Plumbers, irrigation fitters and home owners cut plastic pipe in trenches, under sinks and on ladders, where a saw leaves burrs and needs room for both arms. They need a pocketable hand cutter for PVC, PE, PP and PEX pipe that parts it squarely, without chips. One hand must be able to make the cut while the other steadies the pipe; both hands may be used to open the tool before a cut.

Rigid PVC of the largest size needs about 1,200 N at the cutting edge. The tool gets wet and gritty, and is wiped and oiled only now and then. When put away it must stay shut, with its edge covered, and a thumb must be able to free it. The user must be able to replace a worn edge with ordinary hand tools.

The maker is a hand-tool firm with press, casting, forging, moulding, machining, heat-treatment and finishing shops, and the usual suppliers of wire parts, turned parts, rubber and standard fasteners.

| Target or limit | Value |
|---|---|
| Pipe, outside diameter | 3 to 42 mm, including 1 1/4 inch to ASTM D1785 (42.2 mm) |
| Force at the edge, middle of the largest pipe | at least 1,200 N |
| Hand force at mid-grip | at most 300 N |
| Squeezes to cut the largest pipe | at most 12 |
| Span over the grips at mid-grip, start of a squeeze | at most 110 mm |
| Pull at mid-grip to bear when opened fully | 50 N |
| Size when shut | at most 220 × 100 × 35 mm |
| Mass | at most 400 g |
| Yearly volume | 100,000 |

The designer's answer:

Positions are in mm from the lower handle's pivot: x towards the grips, y up, z across, tool shut.

## What the pipe and the hand ask for

1. **One squeeze has too little work in it.** A comfortable stroke is about 32° at 94 mm from the pivot, so the hand moves 53 mm. The edge must travel at least 42 mm. The mean ratio is 53/42 = 1.26, and 300 N gives 380 N at the edge, against 1,200 N.

2. **A longer plain lever breaks the size limit.** With the middle of the pipe 41.5 mm from the blade's pivot, the hand must sit 1,200 × 41.5 / 300 = 166 mm behind it. Adding 63 mm of jaw in front and half a hand behind gives about 270 mm, against 220 mm.

3. **So the cut is divided by a ratchet.** The lower handle pushes a toothed blade round in steps, and a second pawl holds it while the hand opens.

## Dividing the cut into ten squeezes

4. **Blade swing.** The blade turns 80° on a screw at (7.5, 50.5). That opens the mouth to about 43 mm. A 4 mm pin through the blade, 21 mm from the screw, meets the body at both ends of the swing.

5. **Teeth.** The pitch is 8°, so 80° takes ten squeezes. There are eleven teeth: ten are driven, and the lowest, cut shorter, serves only the holding pawl.

6. **Pawl lever.** The drive pawl's pin is 17.1 mm from the handle's pivot. Its line of push passes 17 mm from that pivot at the start of a stroke and about 13.4 mm at the end. A full stroke carries the pawl about 12° round the blade screw, or 1.5 teeth, so it always picks up one tooth and never two. Doubling the lever would halve the squeezes, but leave 300 × 94 / 34 = 830 N.

7. **Design load.** For strength I put the 300 N further back, at 105 mm: 300 × 105 / 13.4 = 2,350 N on one tooth. The pipe pushes back about as hard, so the blade screw carries at most 4,700 N. In double shear its 6 mm shank sees 4,700 / (2 × 28.3) = 83 MPa.

## Getting the blade up again

8. **Links instead of a return spring.** A spring would resist every squeeze. A lower link and a pair of upper links between lower handle and blade fold idly during the 30° working stroke. At 40° the lower link's tail meets a rib in the handle, and the links pull the blade up. It is fully open with the handle at 79°.

9. **Freeing the pawls first.** Past the working stroke, the nose of the body's lugs lifts the drive pawl and the front lip of the handle's floor tips the holding pawl. The teeth are then free before the links pull.

10. **Keeping it up.** The links fold again when the handle returns, so friction must hold the blade. A wave washer, 0.5 mm thick in a 0.7 mm gap, presses it against one cheek.

## Frame, blade and pawls

11. **Body and lower handle: die-cast aluminium A380.** Cradle, cheeks, lugs and grip come in one piece; riveted steel plates would need spacers and added grips. The castings are roughly half of the tool's 300 g. In zinc, 2.4 times as dense, the tool would weigh about 500 g.

12. **Pivot sleeve.** The body's lugs are about 2.6 mm thick each. A 5 mm pin would load them to 2,350 / (2 × 2.57 × 5) = 91 MPa; an 8 mm sleeve brings that to 57 MPa. It also carries the holding pawl and its spring before the handle is fitted.

13. **Blade: spring steel, 52 HRC, 2.3 mm thick.** A wide bevel of 4° a side keeps the wedge slim in the pipe, and a honed edge of 11° a side gives it strength. Tooth roots have a 1.5 mm radius.

14. **Pawls: folded steel C45, 48 HRC.** Both are U-shaped, so that the load enters two legs evenly about the blade. The holding pawl, 10.5 mm wide, nests in the drive pawl's 11 mm opening.

15. **Two torsion springs.** Each holds its pawl to the teeth. The drive pawl's spring also opens the handle through the teeth, so no handle spring is needed.

16. **Latch.** A wire loop on the lower handle drops into a groove over the upper grip. The handles can be squeezed 2.2° past shut, 4.8 mm at the loop, which frees it from a catch about 1.5 mm deep.

## How each piece is made at 100,000 a year

- **Body:** a die parted in the middle plane, with slides from above and below. This needs draft of 1.2° or more and no undercut along the slides. The blade slot is sawn parallel to 3.0 mm. Tumbled and powder coated.
- **Lower handle:** the same, with one slide for the upward-open channel; pin holes are drilled through both walls in one jig.
- **Blade:** blanked with its teeth and holes from 2.5 mm strip, hardened, then ground on faces and bevels.
- **Drive pawl:** progressive die. **Holding pawl:** blanked, then folded over a mandrel, as it is too narrow for a carrier between its bends. Inner bend radii are 1.5 thicknesses.
- **Links:** pierced and blanked; the lower one is hardened because it works in bending.
- **Pins, screw and sleeve:** cold headed, with rolled grooves and thread; the pins and screw are then hardened.
- **Springs and loop:** formed from wire.
- **Bought:** M6 lock nut (ISO 7040), M6 wave washer (DIN 137), E-clips (DIN 6799), slotted spring pins (ISO 8752).

## Order of assembly

1. Press the stop pin into the blade; pin and clip the links to it and to each other; add the wave washer.
2. Lower this group into the body's slot; fit nut and screw.
3. Set the holding pawl and its spring between the lugs and push the sleeve through.
4. Press the spring anchor pin into the lower handle; add drive pawl, spring, pin and clip.
5. Set the fork over the lugs; fit pivot pin and clip.
6. Press the link anchor pin through handle and lower link.
7. Spring the loop into its holes, oil, make a trial cut and latch.

## Check against the brief

| Target | Verdict |
|---|---|
| Pipe 3 to 42.2 mm | Met: mouth about 43 mm; the edge sweeps 14.3 to 63.9 mm from the screw |
| 1,200 N from 300 N | Met before friction: 300 × 94 / 17 = 1,660 N at the tooth at the start of a stroke, the worst place, and about 1,600 N at mid-pipe, as the pawl pushes about 14° off the tangent; friction to be tested |
| 12 squeezes | Met: 10 |
| Cut with one hand | To be tested: the drive pawl's spring must reopen the handle after every squeeze, also with grit in the joints |
| Span 110 mm | Met: about 95 mm |
| 50 N opening pull | Met: about 220 MPa in the lower link, where C45 yields at 340 MPa or more even before hardening |
| 220 × 100 × 35 mm | Met: 195 × under 90 × 30 mm, over pin heads and screw tip |
| 400 g | Met: 300 g |
| 100,000 a year | To be tested on the line; the processes are chosen for it |
| Square cut without chips | To be tested |
| Edge covered | Met: 1.9 mm below the cradle after the last squeeze, deeper when shut |
| Stays shut, thumb release | To be tested |
| Edge replaceable | Met: with the blade up, its link pin lies in the open between the grips; then the screw comes out |
| Wet, gritty sites | To be tested; there are no seals, and the bare blade relies on oil |

Weak spots, still open:

- **Tooth roots.** I estimate 1,580 MPa at full load, against a yield near 1,650 MPa. A margin of 4% on an estimate doesn't show that they hold: the blade needs thicker strip or broader teeth before release. This is the first thing to test.
- **Pawl bridge.** Up to 1,010 MPa estimated, against about 1,350 MPa; repeated full squeezes are to be tested.
- **Lugs.** Up to 145 MPa estimated at the hole, against a yield of 160 MPa. That is too close for an estimate, so they must get more metal round the sleeve.
- **Edge life.** 52 HRC is low for a cutting edge; the teeth need the toughness. A cutting trial must show how long it stays sharp.
- **Blade rubs.** It has no free side play, only the washer's 0.2 mm of give, because friction must hold it up. Whether it still does when oiled or worn is to be tested.
- **Hard opening.** A 300 N pull against the open stop would bring the lower link to about 1,300 MPa and could bend it. The buyer must be asked whether such pulls count; if so, the link must be thicker.

design.py (build123d, millimetres) builds the pieces and their assembly, and ends with product, the parts list, where each made piece names the folder of its shop programs. Its other words: bodies: what moves as one, the first standing still; joins: how the copies of a body hold; joints: a tree, each at 0 in the pose drawn; stops: copies that meet at the end of a range; loops: pins that close a linkage; followers: pushed along until they touch; springs: their two ends; order: each copy with the way it comes from, and how far; show: about six seconds of the product at work; stands: false if it is held, hung or bolted down; in_place: wound, tied or threaded where it sits; yearly: how many are made in a year; spec: the ratings, loads, sizes and flows of such a product; turn: leaves its place by turning.

FILE: design.py
"""Ratcheting plastic pipe cutter, 3 to 42 mm, stored: blade down, handles latched.

Pieces are drawn in the side view: x along the tool, y up, z across, and the handle's
pivot at the origin. An outline is a list of corners (x, y, radius)."""

from functools import cache
from math import acos, asin, atan2, cos, degrees, dist, hypot, radians, sin, tan

from build123d import *


# Pivots
PIVOT = (0, 0)
BLADE_PIVOT = (7.5, 50.5)
PAWL_PIVOT = (17, -2)
ANCHOR = (23.5, -7.5)
LINK_FOOT = (39, 7.5)
LINK_HEAD = (35, 67)
KNEE = (72.5, 35)
LOOP_EYE = (124, -1.5)
LIFT = 13.2  # pivot above the floor

# Travel in degrees from the stored pose
SQUEEZE, STROKE = -2.2, 30  # handle: tails together, end of the working stroke
FIRST_BITE, BITE = 16, 21  # handle: the drive pawl meets the open blade's tooth, and each later one
BLADE_OPEN, BLADE_FED = 80, 1.6  # blade: on its stop, after the last stroke
LINK_STOP = 107  # lower link to handle, when it starts to pull the blade
DRIVE_SWING, HOLDING_SWING = [-4, 43], [-28, 14]  # pawls on the handle; anchor pin and lip meet them at the first end
LINK_FOLD, KNEE_SWING = 38, [-61, 68]
LOOP_SWING, LOOP_OFF = [-20, 266], 170

# Pins and their holes
PIN, LINK_PIN, ANCHOR_PIN, SCREW = 5, 4, 3, 6
PLAY = 0.1  # of a pin in its holes
PIN_HEAD, LINK_PIN_HEAD = (8, 2.2), (7, 1.3)  # across, high
E_CLIPS = {PIN: (4, 9, 0.7), LINK_PIN: (3.2, 7, 0.6)}  # DIN 6799: groove, outside, thickness
SCREW_HEAD, SCREW_LENGTH, SCREW_THREAD = (13.6, 3.5), 25, 11
RECESS, RECESS_DEPTH = [(1.4, -0.65), (3.1, -0.65), (3.1, 0.65), (1.4, 0.65)], 2.4  # a wing of the cross; its floor is flat
RECESS_CONE = (2.5, 1, 3)  # takes the driver's point: radius at the top and at the floor, depth
NUT = (10, 5.2, 7)  # ISO 7040 M6: across flats, hexagon's height, whole height
WASHER, WASHER_GAP = (6.4, 12, 0.5), 0.7  # DIN 137 M6 wave washer, drawn flat, 1.6 high when free; the gap that it is squeezed into
SLEEVE, SLEEVE_LENGTH, SLEEVE_CHAMFER = 8, 16.4, 0.3  # carries the pivot pin in the body's lugs, and the holding pawl with its spring
SPRING_PINS = {"Blade stop pin": (LINK_PIN, 10), "Link anchor pin": (LINK_PIN, 22), "Spring anchor pin": (ANCHOR_PIN, 22)}  # ISO 8752
STOP_RADIUS, STOP_ANGLE = 21, 38.5  # the blade's stop pin

# Both castings
DRAFT, CORE_DRAFT, CHANNEL_DRAFT = 1.5, 1.2, 2.2
EDGE, CORE_EDGE = 1.3, 0.7

# Body: half widths, then outlines
CHEEK, JAW_STEP, LUG = 9.5, 0.7, 8.2
BODY_PLAN = [(-64, 7.4, 0), (-36, CHEEK, 150), (58, CHEEK, 600), (142, 8.7, 0)]
JAW_TIP = (-61.5, 39, 2.4)
CRADLE = [(-41.3, 20.7, 10), (-34, 20.6, 20), (-7.8, 14.7, 17), (-7.9, 46.5, 25)]  # the front seat takes pipe to 1 1/4 inch, 42.2 across (ASTM D1785)
CREST = [(-1.8, 60.5, 4), (19, 70.6, 12)]
GRIP_TOP = [(51.5, 66, 8), (85, 41.6, 105), (136.5, 36.8, 7)]
GRIP_UNDER = [(136.5, 13.8, 3.5), (122, 24.7, 12), (21, 38.8, 29.5)]
RIM = [(10.8, 12, 2), (-4.5, 12, 8), (-12, 17, 8), (-43, 12, 30)]
CHIN = (-44, -3.2, 47)
FORK_RECESS = [(-14.3, -7.3, 1.8), (-14.3, 13.5, 13), (2, 13.5, 1.8)]
JAW_INSIDE = [(2, 20, 1.8), (-26, 17, 20), (-44, 19, 10), (-54, 30, 1.8)]
RIM_END, JAW_END = 0.33, 0.2  # shares of the way from the tip to the chin
# The lugs' nose lifts the drive pawl at the end of the working stroke: the handle stands there until it is pulled on
LUG_OUTLINE = [(-18, -6.8, 1.5), (-7, -6.8, 3), (-1.8, -11.8, 7.5), (7.5, -8.3, 10), (9.9, -3.3, 1.2), (8.2, -2.2, 0.5), (7.6, 5, 6),
               (10, 15, 1.5), (-18, 15, 1.5)]
GRIP_CROWN = 6.5
GROOVE = [(-3.5, 2, 0), (-0.5, -0.8, 1), (0.85, -0.8, 0.8), (1.15, 2, 0)]  # round the loop's wire: lead-in in front, a steep catch behind
THUMB_RAMP = [(-12, 30.5, 0), (1, 30.5, 0.5), (1, 41.5, 0.5), (-12, 46, 0)]
THUMB_SLOPE = 13
PANEL = [(5.8, 17.5, 2.5), (20, 38.5, 30), (44.5, 39.5, 2), (46.3, 64, 5), (19.5, 67.2, 10), (6.5, 60.5, 1)]
PANEL_DEPTH = 0.4
PLAIN_FIELD = [(19, 48.5, 1), (47, 45.5, 1), (48, 56, 1), (20, 59, 1)]
SCREW_FIELD = 8.5
DIAMOND, DIAMOND_PITCH, DIAMOND_TILT, DIAMOND_TAPER = (3.7, 2.2), (4.2, 2.5), -5, 64
NUT_FLATS, NUT_DEPTH = NUT[0] + 0.2, 3  # pocket for the ISO 7040 M6 nut

# Body cores: side outlines, and (half width, at height y)
JAW_SLOT = [(-66, 26, 0), (-49, 18.8, 0.5), (-42, 7.3, 50), (-33, 0, 5), (-19.5, -3.8, 1.5), (-18, 4, 2), (-11, 7.3, 2), (-8.2, 7.3, 0),
            (-8.2, 100, 0), (-66, 100, 0)], (2, 0)
BLADE_SLOT = [(-15, 57, 0), (24, 57, 0), (24, 100, 0), (-15, 100, 0)], (2, 57)
BLADE_LAND = [(-15, 41, 0), (24, 41, 0), (24, 58, 0), (-15, 58, 0)], (0.95, 43)  # sawn to take blade and wave washer
CHEEK_ROOM = [(-10.6, 0, 0), (24, 0, 0), (24, 43, 0), (-9.4, 43, 1)], (2.6, 43)
PAWL_POCKET = [(-15.4, -40, 0), (15, -40, 0), (15, 14.6, 0), (-3, 7.2, 8), (-14.6, 2.2, 0.8)], (5.5, 6)
LINK_ROOM = (7.3, 25)
BRIDGE_X = 61  # where the opening in the crest ends
GRIP_ROOM = [(52, 62.6, 0), (84.3, 39.2, 107), (133.3, 33.8, 4.5), (135.3, -40, 0), (52, -40, 0)], (6.3, 25)

# Lower handle
FORK, NOSE, HANDLE_EDGE = 12, 10.6, 1.6
HANDLE_PLAN = [(-15, FORK, 0), (28.5, FORK, 5), (31, 11.4, 5), (140, 8.7, 0)]
HANDLE_TOP = [(27, 8.3, 50), (58, 18.8, 48), (121, 7, 10)]
HANDLE_TAIL = [(133, 14.3, 2.5), (135, 2.5, 12)]
HANDLE_BELLY = [(125.5, -6.8, 9), (62, 1.3, 85), (26.5, -LIFT, 25)]
GATE_FLAT = (14.5, -LIFT, 30)  # the belly is flat where the gate is trimmed
BELLY_CROWN = 4.5
LIP = (7.8, -7.7)  # front corner of the floor; it tips the holding pawl
LINK_RIB = (44.2, 2)  # the lower link's tail meets it
CHANNEL = [(-15, 40, 0), (-15, -30, 0), (LIP[0] - 0.4, -30, 0), (*LIP, 0.4), (9.6, LIP[1], 0.4), (9.8, -10.8, 0.8),
           (24, -12, 30), (LINK_RIB[0] - 0.2, -3.6, 0.8), (*LINK_RIB, 0.5), (47.8, LINK_RIB[1], 0.5), (48, -1.9, 0.8),
           (62, 3.7, 45), (124.5, -4.3, 6), (130.8, 2, 6), (131.8, 40, 0)]  # floor
CHANNEL_PLAN = [(-15, 8.7), (30, 8.7), (140, 6.2)]  # half widths at y = 0
BOSS, BOSS_FACES = 4, (1.5, 4.5)  # two ears on the floor carry the link anchor pin beside the link, and back the rib

BLADE_STRIP, BLADE = 2.5, 2.3
SAWN_SLOT, SLOT_SHIFT = BLADE + WASHER_GAP, -WASHER_GAP / 2
TEETH, TOOTH_PITCH, FIRST_TOOTH = 11, 8, -49
TOOTH_TIP, TOOTH_ROOT, TOOTH_ROUND, ROOT_ROUND = 44, 40.5, 0.6, 1.5
HORN_DROP = 2.5  # the lowest tooth is short and has no gullet: the holding pawl takes it, the drive pawl runs off
TIP_LAND, TOP_LAND, ROOT_LAND, UNDERCUT = 1.3, 2, 3.4, 0.3  # degrees about the blade screw; the top tooth runs into the blade's back
BLADE_BACK = [(9, 73.6, 14), (-50, 30, 8)]
EDGE_TIP, EDGE_ANGLE, EDGE_LENGTH = (-33.2, 1), 43, 52  # reaches from behind the cradle's wall to past the largest pipe
BEVELS = [(0.25, 4), (0.03, 11)]  # wide bevel and honed edge: half thickness at the edge, angle a side
HEEL, THROAT = 6, (36, 33, 4)  # blunt run-out behind the edge; the corner between it and the teeth

# Pawls: U-shaped, drawn with x along the bridge and the pin at the origin. The bridge's
# front end bites; it lies "reach" from the pin, and "stored" degrees above x as the tool stands.
PAWL_BEND = 1.5  # inner radius, in thicknesses
DRIVE = dict(pin=PAWL_PIVOT, hole=PIN + PLAY, sheet=2.5, reach=29.6, lean=44, bridge=6, half=8, stored=83.5,
             leg=[(13.8, -6.6, 10), (9.5, -2.7, 3), (9.6, 4.1, 1), (6, 1.8, 1.2), (1.2, 7, 5), (-3.8, 4.3, 1.3), (-6.7, 5.8, 1.2),
                  (-9.4, 0.7, 1.2), (-5, -0.8, 1.3), (-4.8, -3.9, 3), (2.9, -12.8, 10)])  # its toe meets the lug's nose, its tail the anchor pin
HOLDING = dict(pin=PIVOT, hole=SLEEVE + PLAY, sheet=2, reach=29.9, lean=42, bridge=6.5, half=5.25, stored=34,
               leg=[(4, 6.8, 6.5), (-3.3, 6.8, 6.5), (-11.9, -0.7, 1.2), (-11.1, -5.25, 1), (-1, -7.6, 6.5), (6, -8.3, 10)])

# Links
LINK_WIDTH, LOWER_LINK, UPPER_LINK, UPPER_GAP = 9, 2, 1.5, 2.5  # width, thicknesses, room between the upper pair
LINK_TAIL = [(-3.5, 4.5, 8), (-10.7, 2, 1.2)]  # its flank lies flat on the rib

# Torsion springs: wire, coil radius, whole turns, rise a turn, preload in degrees; the coil lies against its pin
# The drive pawl's spring also opens the handle: through the teeth at work, through the body's cheeks when latched.
# The holding pawl's spring also brings the handle back from wide open.
HOLDING_SPRING = dict(wire=1.2, radius=5.3, turns=4, pitch=-1.25, free=45, centre=(0, -0.7), z=2.5)
DRIVE_SPRING = dict(wire=1.4, radius=3.7, turns=5, pitch=1.45, free=37, centre=(16.7, -1.6), z=-4.1)
LEDGE_SEAT, TAIL_SEAT = (-13.8, 1.9), (-4.7, 5.7)  # legs bear on the body and on the drive pawl
HOOK, HOOK_BEND = 4, 2.5  # the drive spring's end lies across the pawl's tail

# Lock loop
LOOP_WIRE, LOOP_HOLE, LOOP_HALF, LOOP_END = 1.6, 1.9, 10.8, 6
LOOP_KNEE, LOOP_TOP = (121, 11), (125, 37.1)
LOOP_BENDS = 2.4, 6, 8  # at the ends, the knees and the arch


def polar(centre, radius, angle):
    return centre[0] + radius * cos(radians(angle)), centre[1] + radius * sin(radians(angle))


def heading(a, b):
    return degrees(atan2(b[1] - a[1], b[0] - a[0]))


def between(a, b, share):
    return a[0] + (b[0] - a[0]) * share, a[1] + (b[1] - a[1]) * share


def path(corners, close=False):
    with BuildLine(mode=Mode.PRIVATE) as line:
        FilletPolyline([c[:-1] for c in corners], radius=[c[-1] for c in (corners if close else corners[1:-1])], close=close)
    return line.wire()


def rounded(corners):
    face = Face(path(corners, close=True))
    return face if face.normal_at().Z > 0 else -face


def slab(outline, plan, edge=EDGE):
    """Half a casting above the parting plane: drafted, as wide as its plan, its edge rounded."""
    with BuildPart(mode=Mode.PRIVATE) as part:
        extrude(rounded(outline), 13)
        draft([f for f in part.faces() if abs(f.normal_at().Z) < 0.1], Plane.XY, DRAFT)
        extrude(Plane.XZ * rounded([*plan, (plan[-1][0], -1, 0), (plan[0][0], -1, 0)]), 100, both=True, mode=Mode.INTERSECT)
        side = [e for f in part.faces() if f.normal_at().Z > 0.9 for e in f.edges()]
        fillet([e for e in side if side.count(e) == 1], edge)
    return part.part


def crown(outline, plan, radius, up):
    """What rounds a grip along one edge: the radius grows from nothing at the head."""
    spine, sections = path(outline), []
    for k in range(15):
        at, r = spine @ (k / 14), 0.6 + (radius - 0.6) * (1 - (1 - min(k / 9, 1)) ** 2)
        (x0, z0, _), (x1, z1, _) = plan[-2:]
        half = z0 + (z1 - z0) * max(at.X - x0, 0) / (x1 - x0)
        with BuildLine(mode=Mode.PRIVATE) as line:
            RadiusArc((-r, 0), (0, -r), r)
            Polyline((0, -r), (3, -r), (3, 3), (-r, 3), (-r, 0))
        plane = Plane(at, x_dir=(0, 0, 1), z_dir=(spine % (k / 14)) * -up)
        sections.append(plane * Pos(half + 0.15, 0.1) * Face(line.wire()))
    return loft(sections, mode=Mode.PRIVATE)


def core(outline, width, pull, draft=CORE_DRAFT, edge=CORE_EDGE):
    """A slide's tongue: its side outline, widening by the draft along the pull, +1 up or -1 down."""
    half, y = width
    ends = [(y + pull * d, half + d * tan(radians(draft))) for d in (-0.9 * half / tan(radians(draft)), 110)]
    with BuildPart(mode=Mode.PRIVATE) as part:
        extrude(rounded(outline), 15, both=True)
        wedge = [(*ends[0], 0), (*ends[1], 0), (ends[1][0], -ends[1][1], 0), (ends[0][0], -ends[0][1], 0)]
        extrude(Plane.YZ * rounded(wedge), 200, both=True, mode=Mode.INTERSECT)
        if edge:
            fillet([e for f in part.faces() if abs(f.normal_at().Z) > 0.9 for e in f.edges() if abs(e.center().Y) < 99 and e.center().Y > -39], edge)
    return part.part


# Made pieces

STOP_PIN = polar(BLADE_PIVOT, STOP_RADIUS, STOP_ANGLE)


def diamonds(field):
    """Staggered rows of studs on the panel's floor."""
    corners = [(DIAMOND[0] / 2, 0), (0, DIAMOND[1] / 2), (-DIAMOND[0] / 2, 0), (0, -DIAMOND[1] / 2)]
    stud = extrude(Pos(Z=CHEEK - PANEL_DEPTH) * rounded([(*c, 0) for c in corners]), PANEL_DEPTH - 0.05, taper=DIAMOND_TAPER, mode=Mode.PRIVATE)
    grid = [Pos(BLADE_PIVOT) * Rot(Z=DIAMOND_TILT) * Pos((i + j % 2 / 2) * DIAMOND_PITCH[0], j * DIAMOND_PITCH[1] / 2)
            for i in range(-1, 11) for j in range(-26, 18)]
    return [g * stud for g in grid if any(all(f.is_inside((g * Pos(c)).position) for c in corners) for f in field.faces())]


def loop_groove():
    """Follows the loop's arch over the grip."""
    arch = path(loop_corners()[2:-2])
    way = polar((0, 0), 1, heading(LOOP_KNEE, LOOP_TOP) - 90)
    return sweep(Plane(arch @ 0, x_dir=way, z_dir=-(arch % 0)) * rounded(GROOVE), arch, mode=Mode.PRIVATE)


@cache
def body_skin():
    """The body as the two halves of its die form it."""
    rim_end, jaw_end = between(JAW_TIP, CHIN, RIM_END), between(JAW_TIP, CHIN, JAW_END)
    with BuildSketch() as panel:
        add(rounded(PANEL))
        with Locations(BLADE_PIVOT):
            Circle(SCREW_FIELD, mode=Mode.SUBTRACT)
    with BuildPart() as pocket:
        with BuildSketch():
            RegularPolygon(NUT_FLATS / 2, 6, major_radius=False)
        extrude(amount=-NUT_DEPTH - 1, taper=-3)
        fillet(pocket.edges().filter_by_position(Axis.Z, -NUT_DEPTH, 0), 0.5)
    ramp = Plane((THUMB_RAMP[1][0], 0, CHEEK + 0.1)).rotated((0, -THUMB_SLOPE, 0)) * Pos(-THUMB_RAMP[1][0], 0)
    with BuildPart() as skin:
        add(slab([JAW_TIP, *CRADLE, *CREST, *GRIP_TOP, *GRIP_UNDER, *RIM, (*rim_end, 4)], BODY_PLAN))
        add(slab([(*jaw_end, 1.8), CHIN, *FORK_RECESS, *JAW_INSIDE], [(x, z - JAW_STEP, r) for x, z, r in BODY_PLAN]))
        add(slab(LUG_OUTLINE, [(-30, LUG, 0), (30, LUG, 0)], 0.8))
        add(crown([*GRIP_TOP[:2], (*between(*GRIP_TOP[1:], 1.1), 0)], BODY_PLAN, GRIP_CROWN, 1), mode=Mode.SUBTRACT)
        extrude(ramp * rounded(THUMB_RAMP), 4, taper=-10, mode=Mode.SUBTRACT)
        extrude(Pos(Z=CHEEK - PANEL_DEPTH) * panel.sketch, 1, mode=Mode.SUBTRACT)
        add(diamonds(panel.sketch - rounded(PLAIN_FIELD)))
        mirror(about=Plane.XY)
        add(loop_groove(), mode=Mode.SUBTRACT)
        add(Pos(*BLADE_PIVOT, NUT_DEPTH - CHEEK) * pocket.part, mode=Mode.SUBTRACT)
    return skin.part


@cache
def body_cores():
    """The slide from above (blade slot) and the slide from below (pawls, links, grip).
    The shoulder between blade slot and link room stops the blade's pin at both ends of its swing."""
    closed, opened = STOP_PIN, polar(BLADE_PIVOT, STOP_RADIUS, STOP_ANGLE - BLADE_OPEN)
    shoulder = [(x - LINK_PIN / 2 - 0.02, y) for x, y in (opened, closed)]
    links = [(*between(*shoulder, -2.7), 0), (*between(*shoulder, 1.5), 0), (BRIDGE_X - 0.5, 77, 0), (BRIDGE_X + 2, -40, 0)]
    return (core(*JAW_SLOT, 1) + core(*BLADE_SLOT, 1, edge=0) + Pos(Z=SLOT_SHIFT) * core(*BLADE_LAND, 1, edge=0),
            core(*CHEEK_ROOM, -1) + core(*PAWL_POCKET, -1) + core(links, LINK_ROOM, -1) + core(*GRIP_ROOM, -1, CHANNEL_DRAFT, 2.8))


BODY_HOLES = [(PIVOT, SLEEVE), (BLADE_PIVOT, SCREW + PLAY)]


def make_body():
    with BuildPart() as body:
        add(body_skin())
        add(body_cores(), mode=Mode.SUBTRACT)
        extrude(Pos(Z=SLOT_SHIFT) * rounded(BLADE_LAND[0]), SAWN_SLOT / 2, both=True, mode=Mode.SUBTRACT)
        for place, size in BODY_HOLES:
            with Locations(place):
                Hole(size / 2)
    return body.part


@cache
def handle_skin():
    """The lower handle as the two halves of its die form it."""
    nose = [(-NOSE, -NOSE, NOSE - 0.3), (-NOSE, NOSE + 0.2, NOSE - 0.3)]
    outline = [*nose, *HANDLE_TOP, *HANDLE_TAIL, *HANDLE_BELLY, GATE_FLAT]
    rear, waist, front = HANDLE_BELLY
    belly = [(*between(front, waist, 0.32), 0), waist, (*between(waist, rear, 1.15), 0)]
    with BuildPart() as skin:
        add(slab(outline, HANDLE_PLAN, HANDLE_EDGE))
        add(crown(belly, HANDLE_PLAN, BELLY_CROWN, -1), mode=Mode.SUBTRACT)
        mirror(about=Plane.XY)
    return skin.part


@cache
def handle_core():
    """The slide from above: fork and channel."""
    plan = [(x, z, 0) for x, z in CHANNEL_PLAN] + [(x, -z, 0) for x, z in CHANNEL_PLAN[::-1]]
    with BuildPart() as room:
        extrude(rounded(CHANNEL), 15, both=True)
        add(loft([Plane.XZ.offset(-y) * rounded([(x, z + y * tan(radians(DRAFT)) * z / abs(z), 0) for x, z, _ in plan])
                  for y in (-30, 40)], mode=Mode.PRIVATE), mode=Mode.INTERSECT)
        floor = [e for f in room.faces() if abs(f.normal_at().Z) > 0.9 for e in f.edges() if e.center().X > LIP[0] - 1 and -29 < e.center().Y < 39]
        fillet(floor, CORE_EDGE)
        (x, y), (rib, top) = LINK_FOOT, LINK_RIB
        boss = [(x - BOSS - 0.8, -13, 0), (rib + 2, -13, 0), (rib + 2, top - 1, 0), (x + BOSS - 1, y + BOSS, BOSS), (x - BOSS, y + BOSS, BOSS - 0.1)]
        add(core(boss, (BOSS_FACES[1], y), -1, edge=0) - core(CHANNEL, (BOSS_FACES[0], y), 1, edge=0), mode=Mode.SUBTRACT)
    return room.part


HANDLE_HOLES = [(PIVOT, PIN), (PAWL_PIVOT, PIN), (ANCHOR, ANCHOR_PIN), (LINK_FOOT, LINK_PIN), (LOOP_EYE, LOOP_HOLE)]


def make_lower_handle():
    with BuildPart() as handle:
        add(handle_skin())
        add(handle_core(), mode=Mode.SUBTRACT)
        for place, size in HANDLE_HOLES:
            with Locations(place):
                Hole(size / 2)
    return handle.part


def blade_outline():
    teeth = []
    for k in range(TEETH):
        flank, drop = FIRST_TOOTH + k * TOOTH_PITCH, 0 if k else HORN_DROP
        land = TIP_LAND if k < TEETH - 1 else TOP_LAND
        teeth += [(*polar(BLADE_PIVOT, TOOTH_ROOT - drop, flank + a), ROOT_ROUND) for a in (-ROOT_LAND, 0)]
        teeth += [(*polar(BLADE_PIVOT, TOOTH_TIP - drop, flank + a), TOOTH_ROUND) for a in (-UNDERCUT, land)]
    heel = polar(EDGE_TIP, EDGE_LENGTH + HEEL, EDGE_ANGLE)
    return [(*EDGE_TIP, 0.6), (*heel, 10), THROAT, *teeth[1:], *BLADE_BACK]


BLADE_HOLES = [(BLADE_PIVOT, SCREW + PLAY), (LINK_HEAD, LINK_PIN + PLAY), (STOP_PIN, LINK_PIN)]
EDGE_LINE = polar(EDGE_TIP, -8, EDGE_ANGLE), polar(EDGE_TIP, EDGE_LENGTH, EDGE_ANGLE)


def make_blade():
    with BuildPart() as blade:
        extrude(rounded(blade_outline()), BLADE / 2, both=True)
        for place, size in BLADE_HOLES:
            with Locations(place):
                Hole(size / 2)
        for z, angle in BEVELS:
            rise = tan(radians(angle))
            wheel = rounded([(-1, z - rise, 0), ((BLADE - z) / rise, BLADE, 0), (-1, BLADE, 0)])
            cut = extrude(Pos(EDGE_LINE[0]) * Rot(Z=EDGE_ANGLE) * Plane.YZ.location * wheel, dist(*EDGE_LINE), mode=Mode.PRIVATE)
            add([cut, cut.mirror(Plane.XY)], mode=Mode.SUBTRACT)
    return blade.part


def bridge(pawl):
    """The bridge's rear and front end along x, and its outer face in y."""
    x, y = polar((0, 0), pawl["reach"], -pawl["lean"])
    return x - pawl["bridge"], x, y - pawl["sheet"]


def pawl_leg(pawl):
    """A leg's outline, from the bridge's front end round the pin to its rear end."""
    rear, front, back = bridge(pawl)
    y = back + pawl["sheet"] * (1 + PAWL_BEND) + 1.5
    return [(front, y - 1, 1), *pawl["leg"], (rear, y, 1.5)]

def make_pawl(pawl):
    rear, front, back = bridge(pawl)
    half, t, r = pawl["half"], pawl["sheet"], pawl["sheet"] * PAWL_BEND
    with BuildPart() as part:
        extrude(rounded([(rear, back, 0), (front, back, 0), *pawl_leg(pawl)]), half, both=True)
        section = [(10, half, 0), (back, half, r + t), (back, -half, r + t), (10, -half, 0),
                   (10, t - half, 0), (back + t, t - half, r), (back + t, half - t, r), (10, half - t, 0)]
        extrude(Plane.YZ * rounded(section), 30, both=True, mode=Mode.INTERSECT)
        Hole(pawl["hole"] / 2)
    return part.part


def make_drive_pawl():
    return make_pawl(DRIVE)


def make_holding_pawl():
    return make_pawl(HOLDING)


LOWER_LENGTH, UPPER_LENGTH = dist(LINK_FOOT, KNEE), dist(KNEE, LINK_HEAD)


def link_outline(length, tail=None):
    r = LINK_WIDTH / 2
    side = [(length + r, r, r - 0.05), *(tail or [(-r, r, r - 0.05)])]
    return side + [(x, -y, radius) for x, y, radius in side[::-1]]


def make_link(length, thickness, tail=None):
    with BuildPart() as link:
        extrude(rounded(link_outline(length, tail)), thickness)
        with Locations((0, 0), (length, 0)):
            Hole((LINK_PIN + PLAY) / 2)
    return link.part


def make_lower_link():
    return make_link(LOWER_LENGTH, LOWER_LINK, LINK_TAIL)


def make_upper_link():
    return make_link(UPPER_LENGTH, UPPER_LINK)


def pin_sizes(size):
    """Shank diameter, and where under the head the clip's groove starts and ends and the pin ends."""
    grip = 2 * FORK + 0.5 if size == PIN else UPPER_GAP + 2 * UPPER_LINK + 0.3
    groove_end = grip + E_CLIPS[size][2] + 0.05
    return size - PLAY, -grip, -groove_end, -groove_end - 1.3


def make_pin(size, head):
    d, start, end, tip = pin_sizes(size)
    r, groove = d / 2, E_CLIPS[size][0] / 2
    with BuildPart() as pin:
        with BuildSketch(Plane.XZ):
            with BuildLine():
                Polyline((0, head[1]), (0, tip), (r - 0.4, tip), (r, tip + 0.4), (r, end), (groove, end), (groove, start),
                         (r, start), (r, 0), (head[0] / 2, 0), (head[0] / 2, 0.5))
                TangentArc((0, head[1]), (head[0] / 2, 0.5), tangent=(1, 0))
            make_face()
        revolve()
    return pin.part


def make_handle_pin():
    return make_pin(PIN, PIN_HEAD)


def make_link_pin():
    return make_pin(LINK_PIN, LINK_PIN_HEAD)


def make_pivot_sleeve():
    with BuildPart() as sleeve:
        Cylinder((SLEEVE - PLAY) / 2, SLEEVE_LENGTH)
        Hole(PIN / 2)
        chamfer(sleeve.edges().filter_by(GeomType.CIRCLE), SLEEVE_CHAMFER)
    return sleeve.part


def recess():
    """The corners of the cross, for a No. 3 driver."""
    return [polar((0, 0), hypot(*p), heading((0, 0), p) + 90 * k) for k in range(4) for p in RECESS]


def make_blade_screw():
    """Truss head, plain where the blade turns, M6 for the ISO 7040 nut."""
    across, high = SCREW_HEAD
    with BuildPart() as screw:
        with BuildSketch(Plane.XZ):
            with BuildLine():
                Polyline((0, high), (0, -SCREW_LENGTH), (SCREW / 2 - 0.6, -SCREW_LENGTH), (SCREW / 2, 0.6 - SCREW_LENGTH),
                         (SCREW / 2, 0), (across / 2, 0), (across / 2, 0.7))
                TangentArc((0, high), (across / 2, 0.7), tangent=(1, 0))
            make_face()
        revolve()
        with BuildSketch(Plane.XY.offset(high)):
            Polygon(*recess(), align=None)
        extrude(amount=-RECESS_DEPTH, mode=Mode.SUBTRACT)
        with Locations((0, 0, high - RECESS_CONE[2] / 2)):
            Cone(RECESS_CONE[1], RECESS_CONE[0], RECESS_CONE[2], mode=Mode.SUBTRACT)
    return screw.part


def turned(point, pawl):
    """A point of a pawl, as it lies in the stored pose."""
    return polar(pawl["pin"], hypot(*point), heading((0, 0), point) + pawl["stored"] + pawl["lean"])


def spring_legs(spring, pushes, rests):
    """A coil winds anticlockwise from the leg that pushes to the leg that rests. Each leg passes
    a (point, distance, overhang). Gives each leg's heading and length, and the angle wound."""
    legs = []
    for (point, clear, over), side in (pushes, -1), (rests, 1):
        reach = dist(spring["centre"], point)
        swing = asin((spring["radius"] + clear) / reach)
        legs.append((heading(spring["centre"], point) + side * degrees(swing), reach * cos(swing) + over))
    return dict(spring, legs=legs, wound=(legs[1][0] - legs[0][0] - 180) % 360 + 360 * spring["turns"])


BRIDGE_SEAT = turned((bridge(HOLDING)[0], bridge(HOLDING)[2] + 0.6), HOLDING)
HOLDING_SPRING = spring_legs(HOLDING_SPRING, (BRIDGE_SEAT, HOLDING_SPRING["wire"] / 2, 0.8), (LEDGE_SEAT, 0, 0))
DRIVE_SPRING = spring_legs(DRIVE_SPRING, (turned(TAIL_SEAT, DRIVE), 0, 0), (ANCHOR, (ANCHOR_PIN + DRIVE_SPRING["wire"]) / 2, 2.5))


def spring_points(spring):
    """The first leg's tip, the coil's two ends and the second leg's tip."""
    (a, first), (b, second) = spring["legs"]
    start, end = polar((0, 0), spring["radius"], a + 90), polar((0, 0), spring["radius"], b - 90)
    z0, z1 = spring["z"], spring["z"] + spring["pitch"] * spring["wound"] / 360
    return (*polar(start, first, a), z0), (*start, z0), (*end, z1), (*polar(end, second, b), z1)


def make_spring(spring, hook=False):
    tip, start, end, tail = (Vector(p) for p in spring_points(spring))
    pitch, size = spring["pitch"], spring["wire"]
    coil = Edge.make_helix(abs(pitch), abs(end.Z - start.Z), spring["radius"], normal=(0, 0, pitch), lefthand=pitch < 0)
    coil = Pos(Z=start.Z) * Rot(Z=heading((0, 0), tuple(start)) - heading((0, 0), tuple(coil @ 0))) * coil
    with BuildLine() as line:
        add(path([(*(tip - (0, 0, HOOK)), 0), (*tip, HOOK_BEND), (*start, 0)]) if hook else Edge.make_line(tip, start))
        add(coil)
        Line(end, tail)
    with BuildPart() as part:
        with BuildSketch(Plane(line.wire() @ 0, z_dir=line.wire() % 0)):
            Circle(size / 2)
        sweep(path=line.wire())
    return part.part


def make_holding_spring():
    return make_spring(HOLDING_SPRING)


def make_drive_spring():
    return make_spring(DRIVE_SPRING, hook=True)


def loop_corners():
    side = [(*LOOP_EYE, LOOP_END, 0), (*LOOP_EYE, LOOP_HALF, LOOP_BENDS[0]), (*LOOP_KNEE, LOOP_HALF, LOOP_BENDS[1]), (*LOOP_TOP, LOOP_HALF, LOOP_BENDS[2])]
    return side + [(x, y, -z, r) for x, y, z, r in side[::-1]]


def make_lock_loop():
    line = path(loop_corners())
    with BuildPart() as loop:
        with BuildSketch(Plane(line @ 0, z_dir=line % 0)):
            Circle(LOOP_WIRE / 2)
        sweep(path=line)
    return loop.part


# Bought parts


def make_lock_nut():
    flats, hexagon, height = NUT
    with BuildPart() as nut:
        with BuildSketch():
            RegularPolygon(flats / 2, 6, major_radius=False)
        extrude(amount=hexagon)
        chamfer(nut.edges().group_by(Axis.Z)[0], 0.35)
        Cylinder(flats / 2 - 0.4, height, align=(Align.CENTER, Align.CENTER, Align.MIN))
        Hole(SCREW / 2)
    return nut.part


def make_e_clip(size):
    groove, outside, thickness = E_CLIPS[size]
    with BuildPart() as clip:
        with BuildSketch():
            Circle(outside / 2)
            Circle(groove / 2, mode=Mode.SUBTRACT)
            Rectangle(outside, 0.8 * groove, align=(Align.MIN, Align.CENTER), mode=Mode.SUBTRACT)
        extrude(amount=thickness)
    return clip.part


def make_spring_pin(name):
    """Slotted, as fitted."""
    size, length = SPRING_PINS[name]
    with BuildPart() as pin:
        Cylinder(size / 2, length)
        chamfer(pin.edges().filter_by(GeomType.CIRCLE), 0.3)
        Hole(size * 0.3)
        Box(size, 0.3, length, align=(Align.MIN, Align.CENTER, Align.CENTER), mode=Mode.SUBTRACT)
    return pin.part


def make_wave_washer():
    bore, outside, thickness = WASHER
    with BuildPart() as washer:
        with BuildSketch():
            Circle(outside / 2)
            Circle(bore / 2, mode=Mode.SUBTRACT)
        extrude(amount=thickness)
    return washer.part


# Assembly


def place(point, z=0, turn=0, over=False):
    """From the side view to the product's frame; over turns a piece to face the far side."""
    return Location((0, 0, LIFT), (90, 0, 0)) * Location((*point, z), (0, 0, turn)) * Rot(X=180 * over)


def at(point, z=0):
    return [point[0], -z, point[1] + LIFT]


def hinge(name, on, point, limits, **more):
    """Positive angles open: clockwise in the side view."""
    return {"name": name, "type": "hinge", "on": on, "moves": name, "at": at(point), "axis": [0, 1, 0], "range": limits, **more}


def seats(spring, first, second):
    centre, (tip, _, _, tail) = spring["centre"], spring_points(spring)
    return {end: [body, at((centre[0] + x, centre[1] + y), z)] for end, body, (x, y, z) in (("from", first, tip), ("to", second, tail))}


def pulled(blade):
    """How far the handle is open when the links have pulled the blade up by this angle."""
    knee = polar(LINK_FOOT, LOWER_LENGTH, LINK_STOP)
    head = polar(BLADE_PIVOT, dist(BLADE_PIVOT, LINK_HEAD), heading(BLADE_PIVOT, LINK_HEAD) - blade)
    a, b = hypot(*knee), hypot(*head)
    return round(heading(PIVOT, knee) - heading(PIVOT, head) + degrees(acos((a * a + b * b - UPPER_LENGTH ** 2) / (2 * a * b))), 1)


def move(seconds, handle, blade, **more):
    return {"move": {"handle": handle, "blade": blade, **more}, "seconds": seconds}


def squeeze(tooth):
    """One stroke of the ratchet, which ends this many teeth from the last."""
    end = BLADE_FED + tooth * TOOTH_PITCH
    return [move(0.14, STROKE - 2, end + TOOTH_PITCH), move(0.04, BITE, end + TOOTH_PITCH), move(0.2, SQUEEZE, end)]


RELEASE, WIDE = pulled(0), pulled(BLADE_OPEN)
LINK_TAUT = round(heading(LINK_FOOT, KNEE) - LINK_STOP, 1)
LINK_FACE = UPPER_GAP / 2 + UPPER_LINK
NEAR, FAR, ABOVE, BELOW, AHEAD = [0, -1, 0], [0, 1, 0], [0, 0, 1], [0, 0, -1], [-1, 0, 0]
ORANGE, BLACK = "#f47420 paint", "blackened steel"

if __name__ == "__main__":
    upper_link, handle_pin, clip = make_upper_link(), make_handle_pin(), make_e_clip(PIN)
    link_pin, link_clip = make_link_pin(), make_e_clip(LINK_PIN)
    assembly = Compound(children=[
        place(PIVOT) * make_body(),  # Body-1
        place(PIVOT) * make_lower_handle(),  # Lower handle-1
        place(PIVOT) * make_blade(),  # Blade-1
        place(BLADE_PIVOT, CHEEK) * make_blade_screw(),  # Blade screw-1
        place(BLADE_PIVOT, NUT_DEPTH - CHEEK, over=True) * make_lock_nut(),  # Lock nut-1
        place(BLADE_PIVOT, -BLADE / 2, over=True) * make_wave_washer(),  # Wave washer-1
        place(STOP_PIN) * make_spring_pin("Blade stop pin"),  # Blade stop pin-1
        *[place(p, FORK) * handle_pin for p in (PIVOT, PAWL_PIVOT)],  # Handle pin
        *[place(p, FORK + pin_sizes(PIN)[2] + 0.025, 90) * clip for p in (PIVOT, PAWL_PIVOT)],  # Handle pin clip
        place(PAWL_PIVOT, 0, DRIVE["stored"] + DRIVE["lean"]) * make_drive_pawl(),  # Drive pawl-1
        place(DRIVE_SPRING["centre"]) * make_drive_spring(),  # Drive pawl spring-1
        place(ANCHOR, 0, -90) * make_spring_pin("Spring anchor pin"),  # Spring anchor pin-1
        place(PIVOT, 0, HOLDING["stored"] + HOLDING["lean"]) * make_holding_pawl(),  # Holding pawl-1
        place(HOLDING_SPRING["centre"]) * make_holding_spring(),  # Holding pawl spring-1
        place(PIVOT) * make_pivot_sleeve(),  # Pivot sleeve-1
        place(LINK_FOOT, -LOWER_LINK / 2, heading(LINK_FOOT, KNEE)) * make_lower_link(),  # Lower link-1
        place(LINK_FOOT, 0, -90) * make_spring_pin("Link anchor pin"),  # Link anchor pin-1
        *[place(KNEE, z, heading(KNEE, LINK_HEAD)) * upper_link for z in (UPPER_GAP / 2, -LINK_FACE)],  # Upper link
        *[place(p, LINK_FACE) * link_pin for p in (LINK_HEAD, KNEE)],  # Link pin
        *[place(p, LINK_FACE + pin_sizes(LINK_PIN)[2] + 0.025, -90) * link_clip for p in (LINK_HEAD, KNEE)],  # Link pin clip
        place(PIVOT) * make_lock_loop(),  # Lock loop-1
    ])

product = {
    "name": "Ratcheting PVC pipe cutter",
    "yearly": 100000,
    "stands": False,
    "pieces": {
        "Body": {"folder": "body", "material": "aluminium A380", "finish": ORANGE},
        "Lower handle": {"folder": "lower_handle", "material": "aluminium A380", "finish": ORANGE},
        "Blade": {"folder": "blade", "material": "spring steel", "finish": "silvery polished steel"},
        "Drive pawl": {"folder": "drive_pawl", "material": "steel C45", "finish": BLACK},
        "Holding pawl": {"folder": "holding_pawl", "material": "steel C45", "finish": BLACK},
        "Lower link": {"folder": "lower_link", "material": "steel C45", "finish": BLACK},
        "Upper link": {"folder": "upper_link", "material": "steel DC01", "finish": BLACK},
        "Handle pin": {"folder": "handle_pin", "material": "bolt steel 23MnB4", "finish": BLACK},
        "Link pin": {"folder": "link_pin", "material": "bolt steel 23MnB4", "finish": BLACK},
        "Blade screw": {"folder": "blade_screw", "material": "bolt steel 23MnB4", "finish": BLACK,
                        "threads": [{"male": True, "d": SCREW, "pitch": 1, "from": [0, 0, SCREW_THREAD - SCREW_LENGTH], "to": [0, 0, -SCREW_LENGTH]}]},
        "Pivot sleeve": {"folder": "pivot_sleeve", "material": "cold-heading steel C10C", "finish": BLACK},
        "Holding pawl spring": {"folder": "holding_spring", "material": "spring steel", "finish": BLACK},
        "Drive pawl spring": {"folder": "drive_spring", "material": "spring steel", "finish": BLACK},
        "Lock loop": {"folder": "lock_loop", "material": "spring steel", "finish": "nickel"},
        "Lock nut": {"bought": "ISO7040 M6"},
        "Handle pin clip": {"bought": "DIN6799 4", "finish": BLACK},
        "Link pin clip": {"bought": "DIN6799 3.2", "finish": BLACK},
        "Wave washer": {"bought": "DIN137 M6", "finish": BLACK},
        **{name: {"bought": f"slotted spring pin ISO 8752 {size} x {length}", "material": "spring steel", "finish": BLACK}
           for name, (size, length) in SPRING_PINS.items()},
    },
    "bodies": {
        "frame": ["Body-1", "Blade screw-1", "Lock nut-1", "Wave washer-1", "Pivot sleeve-1", "Holding pawl spring-1"],
        "handle": ["Lower handle-1", "Handle pin-1", "Handle pin-2", "Handle pin clip-1", "Handle pin clip-2", "Spring anchor pin-1",
                   "Link anchor pin-1", "Drive pawl spring-1"],
        "blade": ["Blade-1", "Blade stop pin-1"],
        "drive pawl": ["Drive pawl-1"],
        "holding pawl": ["Holding pawl-1"],
        "lower link": ["Lower link-1"],
        "upper link": ["Upper link-1", "Upper link-2", "Link pin-1", "Link pin-2", "Link pin clip-1", "Link pin clip-2"],
        "loop": ["Lock loop-1"],
    },
    "joins": [["Blade stop pin-1", "Blade-1", "press"], ["Link anchor pin-1", "Lower handle-1", "press"], ["Spring anchor pin-1", "Lower handle-1", "press"]],
    "joints": [
        hinge("handle", "frame", PIVOT, [SQUEEZE, WIDE], after={"loop": LOOP_OFF}, holds_by="hand"),
        hinge("blade", "frame", BLADE_PIVOT, [0, BLADE_OPEN], after={"loop": LOOP_OFF, "handle": RELEASE}, holds_by=["Wave washer-1", "Blade-1"]),
        hinge("drive pawl", "handle", PAWL_PIVOT, DRIVE_SWING),
        # It locks the blade, not the handle, and stands still with the body until the handle's lip tips it
        hinge("holding pawl", "handle", PIVOT, HOLDING_SWING),
        hinge("lower link", "handle", LINK_FOOT, [LINK_TAUT, LINK_FOLD]),
        hinge("upper link", "lower link", KNEE, KNEE_SWING),
        # Off, it swings free; latched, the sprung handle pulls it into the grip's groove
        hinge("loop", "handle", LOOP_EYE, LOOP_SWING, after={"handle": SQUEEZE, "blade": 0}, holds_by=["Lock loop-1", "Body-1"]),
    ],
    "stops": [{"joint": "handle", "at": SQUEEZE, "between": ["Lower handle-1", "Body-1"]},
              {"joint": "lower link", "at": LINK_TAUT, "between": ["Lower link-1", "Lower handle-1"]},
              *({"joint": "blade", "at": end, "between": ["Blade stop pin-1", "Body-1"]} for end in (0, BLADE_OPEN))],
    "loops": [{"between": ["upper link", "blade"], "at": at(LINK_HEAD), "axis": [0, 1, 0]}],
    "followers": [{"joint": "drive pawl", "between": ["Drive pawl-1", "Blade-1", "Body-1"], "toward": -1},
                  {"joint": "holding pawl", "between": ["Holding pawl-1", "Blade-1", "Body-1"], "toward": -1}],
    "springs": [{"copy": "Holding pawl spring-1", **seats(HOLDING_SPRING, "holding pawl", "frame")},
                {"copy": "Drive pawl spring-1", **seats(DRIVE_SPRING, "drive pawl", "handle")}],
    "order": [
        {"put": ["Body-1"]},
        {"group": "cutter", "steps": [{"put": ["Blade-1"]},
                                      {"put": ["Blade stop pin-1"], "from": NEAR, "travel": 10},
                                      {"put": ["Upper link-1"], "from": NEAR, "travel": 10},
                                      {"put": ["Link pin-1"], "from": NEAR, "travel": 15},
                                      {"put": ["Upper link-2"], "from": FAR, "travel": 10},
                                      {"put": ["Link pin clip-1"], "from": ABOVE, "travel": 10},
                                      {"put": ["Lower link-1"], "from": BELOW, "travel": 15},
                                      {"put": ["Link pin-2"], "from": NEAR, "travel": 15},
                                      {"put": ["Link pin clip-2"], "from": ABOVE, "travel": 10},
                                      {"put": ["Wave washer-1"], "from": FAR, "travel": 10}]},
        {"put": ["@cutter"], "turn": {"at": at(BLADE_PIVOT), "axis": [0, 1, 0], "angle": 22}, "path": [[0, 0, 17], [-12, 0, 16], [0, 0, 60]]},
        {"put": ["Lock nut-1"], "from": FAR, "travel": 10},
        {"put": ["Blade screw-1"], "from": NEAR, "travel": 30},
        {"group": "holder", "steps": [{"put": ["Holding pawl-1"]}, {"put": ["Holding pawl spring-1"], "from": [-1, 0, -1], "travel": 30}]},
        {"put": ["@holder"], "from": BELOW, "travel": 35},
        {"put": ["Pivot sleeve-1"], "from": NEAR, "travel": 20},
        {"group": "driver", "steps": [{"put": ["Drive pawl-1"]}, {"put": ["Drive pawl spring-1"], "from": AHEAD, "travel": 20}]},
        {"group": "lever", "steps": [{"put": ["Lower handle-1"]},
                                     {"put": ["Spring anchor pin-1"], "from": NEAR, "travel": 25},
                                     {"put": ["@driver"], "path": [[-2.5, 0, 0], [0, 0, 30]]},
                                     {"put": ["Handle pin-2"], "from": NEAR, "travel": 30},
                                     {"put": ["Handle pin clip-2"], "from": BELOW, "travel": 10}]},
        {"put": ["@lever"], "path": [[8.5, 0, -10.5], [-3.1, 0, -8], [-3.4, 0, -4], [0, 0, -40]]},
        {"put": ["Handle pin-1"], "from": NEAR, "travel": 30},
        {"put": ["Handle pin clip-1"], "from": BELOW, "travel": 10},
        {"put": ["Link anchor pin-1"], "from": NEAR, "travel": 25},
        {"put": ["Lock loop-1"], "in_place": "opened"},
    ],
    "show": [move(0.2, SQUEEZE, 0), move(0.4, SQUEEZE, 0, loop=LOOP_OFF), move(0.4, RELEASE - 0.3, 0),
             *(move(0.15, pulled(BLADE_OPEN * k / 6) - 0.3, BLADE_OPEN * k / 6) for k in range(1, 7)),
             move(0.5, STROKE - 1, BLADE_OPEN), move(0.06, FIRST_BITE, BLADE_OPEN), move(0.2, SQUEEZE, BLADE_FED + (TEETH - 2) * TOOTH_PITCH),
             *(step for tooth in range(TEETH - 3, -1, -1) for step in squeeze(tooth)),
             move(0.4, SQUEEZE, 0, loop=0), move(0.2, 0, 0)],
    "spec": {"size": [195, None, 90], "grams": 300, "loads": [{"joint": "handle", "newtons": 300}]},
}
